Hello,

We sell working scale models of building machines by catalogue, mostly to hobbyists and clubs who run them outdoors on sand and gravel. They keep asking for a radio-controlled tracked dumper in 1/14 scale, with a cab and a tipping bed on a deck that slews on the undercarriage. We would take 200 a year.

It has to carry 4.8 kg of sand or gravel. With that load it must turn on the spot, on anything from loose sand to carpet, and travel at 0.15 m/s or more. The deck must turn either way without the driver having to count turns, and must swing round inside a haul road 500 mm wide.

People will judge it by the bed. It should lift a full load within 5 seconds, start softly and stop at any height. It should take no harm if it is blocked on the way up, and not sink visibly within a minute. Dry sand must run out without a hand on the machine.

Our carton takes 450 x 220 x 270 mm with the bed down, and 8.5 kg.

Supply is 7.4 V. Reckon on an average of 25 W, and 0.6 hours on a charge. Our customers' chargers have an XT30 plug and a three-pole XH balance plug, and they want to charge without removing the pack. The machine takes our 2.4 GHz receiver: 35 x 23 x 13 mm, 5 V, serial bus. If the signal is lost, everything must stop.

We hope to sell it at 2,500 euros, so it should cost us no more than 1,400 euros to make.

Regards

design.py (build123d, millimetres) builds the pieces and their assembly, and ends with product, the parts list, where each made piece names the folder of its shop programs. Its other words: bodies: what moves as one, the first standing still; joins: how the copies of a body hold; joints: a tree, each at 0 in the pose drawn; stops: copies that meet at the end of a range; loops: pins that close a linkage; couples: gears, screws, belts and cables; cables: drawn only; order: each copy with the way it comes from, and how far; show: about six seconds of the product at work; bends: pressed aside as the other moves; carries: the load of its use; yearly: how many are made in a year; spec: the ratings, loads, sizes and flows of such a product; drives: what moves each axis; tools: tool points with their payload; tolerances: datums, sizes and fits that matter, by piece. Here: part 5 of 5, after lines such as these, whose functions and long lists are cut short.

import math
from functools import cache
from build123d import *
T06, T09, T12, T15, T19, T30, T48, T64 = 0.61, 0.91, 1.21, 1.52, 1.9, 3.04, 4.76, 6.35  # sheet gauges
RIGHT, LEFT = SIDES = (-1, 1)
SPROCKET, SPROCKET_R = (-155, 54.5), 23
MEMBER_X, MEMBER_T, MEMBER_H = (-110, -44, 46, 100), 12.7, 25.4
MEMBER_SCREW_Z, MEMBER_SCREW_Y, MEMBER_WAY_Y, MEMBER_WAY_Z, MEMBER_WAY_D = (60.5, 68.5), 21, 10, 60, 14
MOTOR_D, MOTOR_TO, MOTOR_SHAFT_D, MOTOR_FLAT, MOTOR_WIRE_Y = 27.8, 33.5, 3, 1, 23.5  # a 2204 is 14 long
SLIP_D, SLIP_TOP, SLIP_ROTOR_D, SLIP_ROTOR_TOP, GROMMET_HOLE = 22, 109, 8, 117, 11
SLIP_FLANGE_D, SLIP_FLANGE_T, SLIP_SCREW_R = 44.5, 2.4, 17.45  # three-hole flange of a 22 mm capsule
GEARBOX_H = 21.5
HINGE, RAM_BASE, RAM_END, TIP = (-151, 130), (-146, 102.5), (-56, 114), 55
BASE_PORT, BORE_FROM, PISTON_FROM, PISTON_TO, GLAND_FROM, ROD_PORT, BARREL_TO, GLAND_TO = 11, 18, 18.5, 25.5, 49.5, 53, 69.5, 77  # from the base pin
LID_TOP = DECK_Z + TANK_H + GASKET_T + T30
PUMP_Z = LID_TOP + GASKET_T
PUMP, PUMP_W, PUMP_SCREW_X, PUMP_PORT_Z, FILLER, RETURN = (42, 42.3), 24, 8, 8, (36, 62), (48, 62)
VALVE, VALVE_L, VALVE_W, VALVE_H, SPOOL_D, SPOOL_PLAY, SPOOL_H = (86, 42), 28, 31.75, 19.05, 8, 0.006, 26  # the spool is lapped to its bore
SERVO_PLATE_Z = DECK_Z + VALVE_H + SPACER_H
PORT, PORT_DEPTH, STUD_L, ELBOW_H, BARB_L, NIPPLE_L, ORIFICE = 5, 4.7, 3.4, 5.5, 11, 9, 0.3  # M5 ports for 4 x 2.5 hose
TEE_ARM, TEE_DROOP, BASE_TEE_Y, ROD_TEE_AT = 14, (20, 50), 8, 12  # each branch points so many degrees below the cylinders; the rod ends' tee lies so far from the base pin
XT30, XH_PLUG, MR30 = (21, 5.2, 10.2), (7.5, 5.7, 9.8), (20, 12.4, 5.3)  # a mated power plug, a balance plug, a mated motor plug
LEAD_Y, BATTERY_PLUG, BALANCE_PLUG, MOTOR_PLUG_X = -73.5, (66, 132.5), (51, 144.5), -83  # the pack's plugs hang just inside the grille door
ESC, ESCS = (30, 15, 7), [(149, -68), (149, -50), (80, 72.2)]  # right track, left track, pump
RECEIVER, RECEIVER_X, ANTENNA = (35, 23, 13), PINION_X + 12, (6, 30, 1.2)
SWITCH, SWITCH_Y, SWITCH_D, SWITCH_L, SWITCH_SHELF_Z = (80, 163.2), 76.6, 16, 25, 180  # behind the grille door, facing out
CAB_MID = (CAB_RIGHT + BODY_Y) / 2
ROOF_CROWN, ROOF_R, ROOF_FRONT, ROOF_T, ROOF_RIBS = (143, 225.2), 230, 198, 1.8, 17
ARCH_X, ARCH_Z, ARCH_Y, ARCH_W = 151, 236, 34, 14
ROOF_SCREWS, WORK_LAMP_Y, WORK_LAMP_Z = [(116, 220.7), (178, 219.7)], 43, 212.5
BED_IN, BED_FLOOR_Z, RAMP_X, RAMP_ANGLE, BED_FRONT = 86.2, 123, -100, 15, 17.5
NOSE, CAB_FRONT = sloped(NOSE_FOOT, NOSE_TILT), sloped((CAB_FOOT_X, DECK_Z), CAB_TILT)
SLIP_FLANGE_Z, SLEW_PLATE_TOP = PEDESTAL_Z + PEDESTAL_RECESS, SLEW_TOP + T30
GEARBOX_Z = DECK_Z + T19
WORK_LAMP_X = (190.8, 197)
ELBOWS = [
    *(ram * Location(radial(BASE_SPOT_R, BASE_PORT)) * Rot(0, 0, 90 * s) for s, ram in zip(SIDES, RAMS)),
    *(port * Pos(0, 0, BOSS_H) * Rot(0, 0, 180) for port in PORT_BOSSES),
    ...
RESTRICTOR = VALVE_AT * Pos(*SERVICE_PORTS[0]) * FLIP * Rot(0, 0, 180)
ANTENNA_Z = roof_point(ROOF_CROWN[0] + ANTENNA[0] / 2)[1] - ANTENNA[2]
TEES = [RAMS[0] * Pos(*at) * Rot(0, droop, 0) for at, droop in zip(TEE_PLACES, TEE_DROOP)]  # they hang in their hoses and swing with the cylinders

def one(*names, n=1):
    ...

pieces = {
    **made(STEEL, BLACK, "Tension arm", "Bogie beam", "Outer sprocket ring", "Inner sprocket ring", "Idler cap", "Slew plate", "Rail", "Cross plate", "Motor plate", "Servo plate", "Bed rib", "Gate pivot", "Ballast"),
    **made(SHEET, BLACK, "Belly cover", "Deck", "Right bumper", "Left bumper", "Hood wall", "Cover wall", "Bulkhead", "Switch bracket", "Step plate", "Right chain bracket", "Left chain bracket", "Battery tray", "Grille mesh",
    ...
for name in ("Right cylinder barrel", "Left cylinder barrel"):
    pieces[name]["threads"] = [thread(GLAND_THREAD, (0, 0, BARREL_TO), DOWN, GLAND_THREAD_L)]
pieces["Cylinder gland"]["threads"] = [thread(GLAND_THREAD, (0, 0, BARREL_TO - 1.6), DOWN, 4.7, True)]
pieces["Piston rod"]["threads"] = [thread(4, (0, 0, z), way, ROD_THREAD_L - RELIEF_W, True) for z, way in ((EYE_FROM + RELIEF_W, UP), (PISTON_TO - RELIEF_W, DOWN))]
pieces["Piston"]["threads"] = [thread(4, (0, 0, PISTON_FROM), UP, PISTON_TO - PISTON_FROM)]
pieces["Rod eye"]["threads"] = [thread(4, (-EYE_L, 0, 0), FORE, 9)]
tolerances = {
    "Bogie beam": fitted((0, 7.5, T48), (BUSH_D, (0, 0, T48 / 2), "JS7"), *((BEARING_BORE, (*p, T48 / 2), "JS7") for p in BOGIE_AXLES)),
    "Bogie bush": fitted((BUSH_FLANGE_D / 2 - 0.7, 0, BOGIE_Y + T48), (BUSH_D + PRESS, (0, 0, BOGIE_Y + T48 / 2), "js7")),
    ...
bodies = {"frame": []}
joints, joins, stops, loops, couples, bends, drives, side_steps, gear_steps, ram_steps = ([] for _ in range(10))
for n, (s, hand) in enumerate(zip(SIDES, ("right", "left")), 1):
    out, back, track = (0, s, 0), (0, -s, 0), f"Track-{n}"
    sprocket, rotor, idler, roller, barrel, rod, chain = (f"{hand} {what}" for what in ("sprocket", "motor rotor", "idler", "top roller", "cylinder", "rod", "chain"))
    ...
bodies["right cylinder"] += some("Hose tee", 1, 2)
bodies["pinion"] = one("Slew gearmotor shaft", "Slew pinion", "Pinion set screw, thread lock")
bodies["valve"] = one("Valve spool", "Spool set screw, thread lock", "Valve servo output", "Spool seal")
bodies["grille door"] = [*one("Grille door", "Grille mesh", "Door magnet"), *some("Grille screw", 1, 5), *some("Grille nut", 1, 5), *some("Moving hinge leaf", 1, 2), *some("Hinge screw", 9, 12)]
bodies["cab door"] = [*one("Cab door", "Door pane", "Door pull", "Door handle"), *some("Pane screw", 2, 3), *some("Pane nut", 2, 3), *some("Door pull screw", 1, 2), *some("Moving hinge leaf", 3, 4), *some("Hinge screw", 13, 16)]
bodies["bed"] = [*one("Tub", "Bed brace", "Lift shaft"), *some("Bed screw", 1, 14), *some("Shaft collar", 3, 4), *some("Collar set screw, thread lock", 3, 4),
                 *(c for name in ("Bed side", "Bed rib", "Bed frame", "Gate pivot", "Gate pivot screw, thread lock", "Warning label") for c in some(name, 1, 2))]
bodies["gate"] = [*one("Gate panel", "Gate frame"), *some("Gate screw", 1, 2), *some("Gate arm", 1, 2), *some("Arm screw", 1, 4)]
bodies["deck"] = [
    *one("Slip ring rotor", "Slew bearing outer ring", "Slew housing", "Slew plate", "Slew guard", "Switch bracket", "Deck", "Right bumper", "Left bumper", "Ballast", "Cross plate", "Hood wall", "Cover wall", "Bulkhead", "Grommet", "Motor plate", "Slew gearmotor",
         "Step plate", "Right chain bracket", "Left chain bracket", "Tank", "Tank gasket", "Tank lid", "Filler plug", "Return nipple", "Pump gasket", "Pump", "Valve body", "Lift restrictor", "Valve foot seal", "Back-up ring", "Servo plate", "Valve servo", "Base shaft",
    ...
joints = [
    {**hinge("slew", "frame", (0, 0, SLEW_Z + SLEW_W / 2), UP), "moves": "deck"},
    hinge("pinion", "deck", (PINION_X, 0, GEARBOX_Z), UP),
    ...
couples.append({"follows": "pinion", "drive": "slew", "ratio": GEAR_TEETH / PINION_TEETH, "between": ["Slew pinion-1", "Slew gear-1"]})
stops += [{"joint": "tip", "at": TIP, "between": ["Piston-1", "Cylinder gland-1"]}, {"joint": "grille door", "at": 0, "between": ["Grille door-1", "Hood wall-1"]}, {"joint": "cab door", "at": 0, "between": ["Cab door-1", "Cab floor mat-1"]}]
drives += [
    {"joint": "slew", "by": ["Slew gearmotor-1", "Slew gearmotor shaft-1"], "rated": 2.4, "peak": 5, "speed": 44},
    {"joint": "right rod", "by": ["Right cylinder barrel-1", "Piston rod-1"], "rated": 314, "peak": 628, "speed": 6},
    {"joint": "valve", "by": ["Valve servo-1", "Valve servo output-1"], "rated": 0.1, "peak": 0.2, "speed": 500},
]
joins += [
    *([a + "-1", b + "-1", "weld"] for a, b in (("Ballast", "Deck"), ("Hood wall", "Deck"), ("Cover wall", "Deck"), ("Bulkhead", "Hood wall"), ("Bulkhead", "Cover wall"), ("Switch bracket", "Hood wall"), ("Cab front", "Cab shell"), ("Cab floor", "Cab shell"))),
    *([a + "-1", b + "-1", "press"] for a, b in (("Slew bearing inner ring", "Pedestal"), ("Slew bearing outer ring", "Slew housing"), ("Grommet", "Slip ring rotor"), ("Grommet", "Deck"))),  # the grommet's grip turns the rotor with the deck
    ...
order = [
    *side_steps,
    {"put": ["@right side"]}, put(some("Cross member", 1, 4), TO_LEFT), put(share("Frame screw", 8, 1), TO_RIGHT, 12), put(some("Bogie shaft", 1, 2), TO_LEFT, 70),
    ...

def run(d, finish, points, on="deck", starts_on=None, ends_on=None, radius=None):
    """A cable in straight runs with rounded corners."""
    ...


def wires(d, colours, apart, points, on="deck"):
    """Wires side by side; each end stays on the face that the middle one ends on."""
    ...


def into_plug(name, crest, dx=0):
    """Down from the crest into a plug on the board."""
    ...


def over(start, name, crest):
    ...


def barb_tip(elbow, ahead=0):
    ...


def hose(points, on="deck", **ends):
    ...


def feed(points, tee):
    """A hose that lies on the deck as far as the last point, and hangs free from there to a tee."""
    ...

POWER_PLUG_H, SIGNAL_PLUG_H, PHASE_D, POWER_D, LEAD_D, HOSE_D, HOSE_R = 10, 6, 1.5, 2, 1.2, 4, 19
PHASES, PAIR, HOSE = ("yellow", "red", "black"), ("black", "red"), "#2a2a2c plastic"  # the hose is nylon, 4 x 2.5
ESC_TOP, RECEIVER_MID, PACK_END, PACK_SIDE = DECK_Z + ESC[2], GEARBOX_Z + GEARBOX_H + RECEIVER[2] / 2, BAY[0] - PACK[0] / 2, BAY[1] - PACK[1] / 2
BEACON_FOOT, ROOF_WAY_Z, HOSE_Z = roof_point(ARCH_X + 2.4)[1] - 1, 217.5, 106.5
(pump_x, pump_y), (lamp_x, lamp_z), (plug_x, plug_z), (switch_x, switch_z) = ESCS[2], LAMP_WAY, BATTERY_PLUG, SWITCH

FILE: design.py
cables = [
    *wires(POWER_D, PAIR, (0, 0, 5), [(PACK_END + 3, PACK_SIDE + 0.3, plug_z), (PACK_END + 3, LEAD_Y, plug_z), (plug_x - XT30[0] / 2, LEAD_Y, plug_z)]),
    *wires(POWER_D, PAIR, (-2.4, 2.4, 3), [(plug_x + XT30[0] / 2, LEAD_Y, plug_z), (118, LEAD_Y, plug_z), (118, LEAD_Y, 170), *into_plug("battery", 170)]),
    run(LEAD_D, "white plastic", [(PACK_END, -58, 137), (PACK_END - 4.5, -58, 137), (PACK_END - 4.5, LEAD_Y, BALANCE_PLUG[1]), (BALANCE_PLUG[0] - XH_PLUG[0] / 2, LEAD_Y, BALANCE_PLUG[1])]),
    *wires(POWER_D, ("red", "red"), (4, -2.5, 0), [(switch_x, SWITCH_L - SWITCH_Y, switch_z), (switch_x, -42, switch_z), (switch_x, -42, 181), *into_plug("switch", 181)]),
    *wires(POWER_D, PAIR, (2.4, 3, 0), over((pump_x + 12, pump_y + 2, ESC_TOP), "pump power", 174)),
    run(LEAD_D, "orange plastic", over((pump_x + 2, pump_y + 2, ESC_TOP), "pump signal", 178)[:2] + [(pump_x + 2, 5, 178), *into_plug("pump signal", 178)]),
    *wires(PHASE_D, PHASES, (1.2, 1.2, 1.2), [(pump_x - 12, pump_y, ESC_TOP), (pump_x - 12, pump_y, 160), (pump_x - 14, 56, 160), (pump_x - 16, PUMP[1], 174), (PUMP[0] + MOTOR_D / 2, PUMP[1], 174)]),
    *wires(PHASE_D, PAIR, (2.5, 0, 0), over((92, 0, GEARBOX_Z + 24.8), "slew motor", 167)),
    run(LEAD_D, "orange plastic", over((VALVE[0] - 12, VALVE[1], SERVO_PLATE_Z + T15 + 17.5), "servo", 174)),
    run(LEAD_D, "orange plastic", over((RECEIVER_X + 12, 0, GEARBOX_Z + GEARBOX_H + RECEIVER[2]), "receiver", 165)),
    run(LEAD_D, "grey plastic", [(RECEIVER_X + RECEIVER[0] / 2, -8, RECEIVER_MID), (78, -8, RECEIVER_MID), (78, -24, lamp_z - 10), (lamp_x, -24, lamp_z - 10), (lamp_x, -24, lamp_z - 1.8), (lamp_x, -9, lamp_z - 1.8),
                                 (lamp_x, -9, ROOF_WAY_Z + 2), (ROOF_CROWN[0], CAB_MID - 10, ROOF_WAY_Z + 2), (ROOF_CROWN[0], CAB_MID - 10, ANTENNA_Z)]),
    run(LEAD_D, "black plastic", [NOSE.from_local_coords((-40, 38, -T09 - 9)), NOSE.from_local_coords((-40, 38, -17)), (150, -40, 173), (130, -55, 179), *into_plug("speaker", 179)]),
]
for k, (s, hand, (x, y), crest) in enumerate(zip(SIDES, ("right", "left"), ESCS, (171, 174))):
    way, wire_y, member, top = s * MEMBER_WAY_Y, s * MOTOR_WIRE_Y, MEMBER_X[0] - MEMBER_T / 2, 126 + 3.5 * k
    cables += [
        *wires(POWER_D, PAIR, (0, 3.5, 0), [(x + 6, y, ESC_TOP), (x + 6, y, 165), (135, y, crest + 2), *into_plug(f"{hand} power", crest + 2)]),
        run(LEAD_D, "orange plastic", [(x + 1, y - 5, ESC_TOP), (x + 1, y - 5, 170), (130, y - 5, 177), *into_plug(f"{hand} signal", 177)]),
        *wires(PHASE_D, PHASES, (1.1, -1.1, 1.1), [(x - 6, y, ESC_TOP), (x - 6, y, top + 2), (131.5, y, top + 2), (131.5, -21, top), (15, -21, top), (s * 1.1, s * 1.1, top), (s * 1.1, s * 1.1, SLIP_ROTOR_TOP)]),
        *wires(PHASE_D, PHASES, (1.1, s * 1.1, -1.1), [(0, s * 5.5, SLIP_FLANGE_Z - SLIP_FLANGE_T), (0, s * 5.5, MEMBER_WAY_Z), (-25, way, MEMBER_WAY_Z), (MOTOR_PLUG_X + MR30[0] / 2, way, MEMBER_WAY_Z)], "frame"),
        *wires(PHASE_D, PHASES, (0, 0, -1.6), [(MOTOR_PLUG_X - MR30[0] / 2, way, MEMBER_WAY_Z), (member - 3, way, MEMBER_WAY_Z), (member - 15, wire_y, SPROCKET[1]), (SPROCKET[0] + 12.5, wire_y, SPROCKET[1])], "frame"),
    ]
    for n, to_lamp in enumerate((  # a beacon and a work lamp
        [(ARCH_X - 12, CAB_MID + s * ARCH_Y, ROOF_WAY_Z), (ARCH_X, CAB_MID + s * ARCH_Y, ROOF_WAY_Z), (ARCH_X, CAB_MID + s * ARCH_Y, BEACON_FOOT)],
        [(160, CAB_MID + s * 36, ROOF_WAY_Z - 1.5), (172, CAB_MID + s * WORK_LAMP_Y, WORK_LAMP_Z), (WORK_LAMP_X[0] + 0.2, CAB_MID + s * WORK_LAMP_Y, WORK_LAMP_Z)],
    )):
        x, z = lamp_x + 0.7 * s, lamp_z + 1.4 * n - 0.7
        plug = [(a, b + 3 * s * (n + 0.4), c) for a, b, c in into_plug("lamps", z)[::-1]]
        cables.append(run(LEAD_D, "red plastic", [*plug, (x, -26, z), (x, 1.4 * n - 6, z), (x, 1.4 * n - 6, ROOF_WAY_Z - 1.5 * n), *to_lamp]))

    # hoses from both ends of the cylinder to the tees; all swing together about the base shaft, so these never flex
    base_arm, rod_arm = (Plane(tee).from_local_coords((0, s * TEE_ARM, 0)) for tee in TEES)
    cables += [
        hose([barb_tip(ELBOWS[k]), base_arm], f"{hand} cylinder", ends_on="right cylinder"),
        hose([barb_tip(ELBOWS[k + 2]), barb_tip(ELBOWS[k + 2], ROD_PORT - BARB_L - ROD_TEE_AT), rod_arm], f"{hand} cylinder", ends_on="right cylinder"),
    ]
valve_in, valve_out, lift_out, nipple_tip = barb_tip(ELBOWS[5]), barb_tip(ELBOWS[6]), barb_tip(RESTRICTOR), Vector(*RETURN, LID_TOP + NIPPLE_L)
crown = nipple_tip.Z + HOSE_R + 1
cables += [  # pressure, return, lift and lower; the last two lie loose over the slew plate, with slack for the bed's whole travel
    hose([barb_tip(ELBOWS[4]), (valve_in.X, valve_in.Y, PUMP_Z + PUMP_PORT_Z), valve_in]),
    hose([valve_out, (valve_out.X, valve_out.Y, crown), (*RETURN, crown), nipple_tip]),
    feed([lift_out, barb_tip(RESTRICTOR, 20), (-10, 52, HOSE_Z), (-34, 46, HOSE_Z), (-48, 28, HOSE_Z)], TEES[0]),
    feed([barb_tip(ELBOWS[7]), barb_tip(ELBOWS[7], 81), (-30, -52, HOSE_Z), (-46, -24, HOSE_Z)], TEES[1]),
]

product = {
    "name": "RC slewing crawler dumper, 1/14 scale",
    "yearly": 200,
    "pieces": pieces,
    "tolerances": tolerances,
    "bodies": bodies,
    "joins": joins,
    "joints": joints,
    "stops": stops,
    "loops": loops,
    "couples": couples,
    "bends": bends,
    "drives": drives,
    "tools": [{"on": "Tub-1", "at": [-75, 0, BED_FLOOR_Z + T12], "payload_kg": 4.8}],
    "carries": [{"on": ["Tub-1"], "newtons": 47}],
    "cables": cables,
    "order": order,
    "show": [
        {"move": {"right sprocket": 360, "left sprocket": 360}, "seconds": 1.5},
        {"move": {"slew": 180}, "seconds": 1.5},
        {"move": {"tip": TIP, "valve": 45}, "seconds": 1.5},
        {"move": {"tip": 0, "valve": -45}, "seconds": 1.2},
    ],
    "spec": {
        "grams": 8200, "size": [405, 197, 257], "volts": 7.4, "watts": 25, "run_hours": 0.6, "use": "vehicle, outdoor",
        "loads": [{"in": barrel, "bar": 40} for barrel in one("Right cylinder barrel", "Left cylinder barrel")],
        "flows": [{"of": "hydraulic oil", "bar": 40, "in": list(barb_tip(ELBOWS[5], -1)), "out": list(barb_tip(RESTRICTOR, -1)), "open": {"valve": 45}, "shut": {"valve": 0}, "bore": ORIFICE}],
    },
}
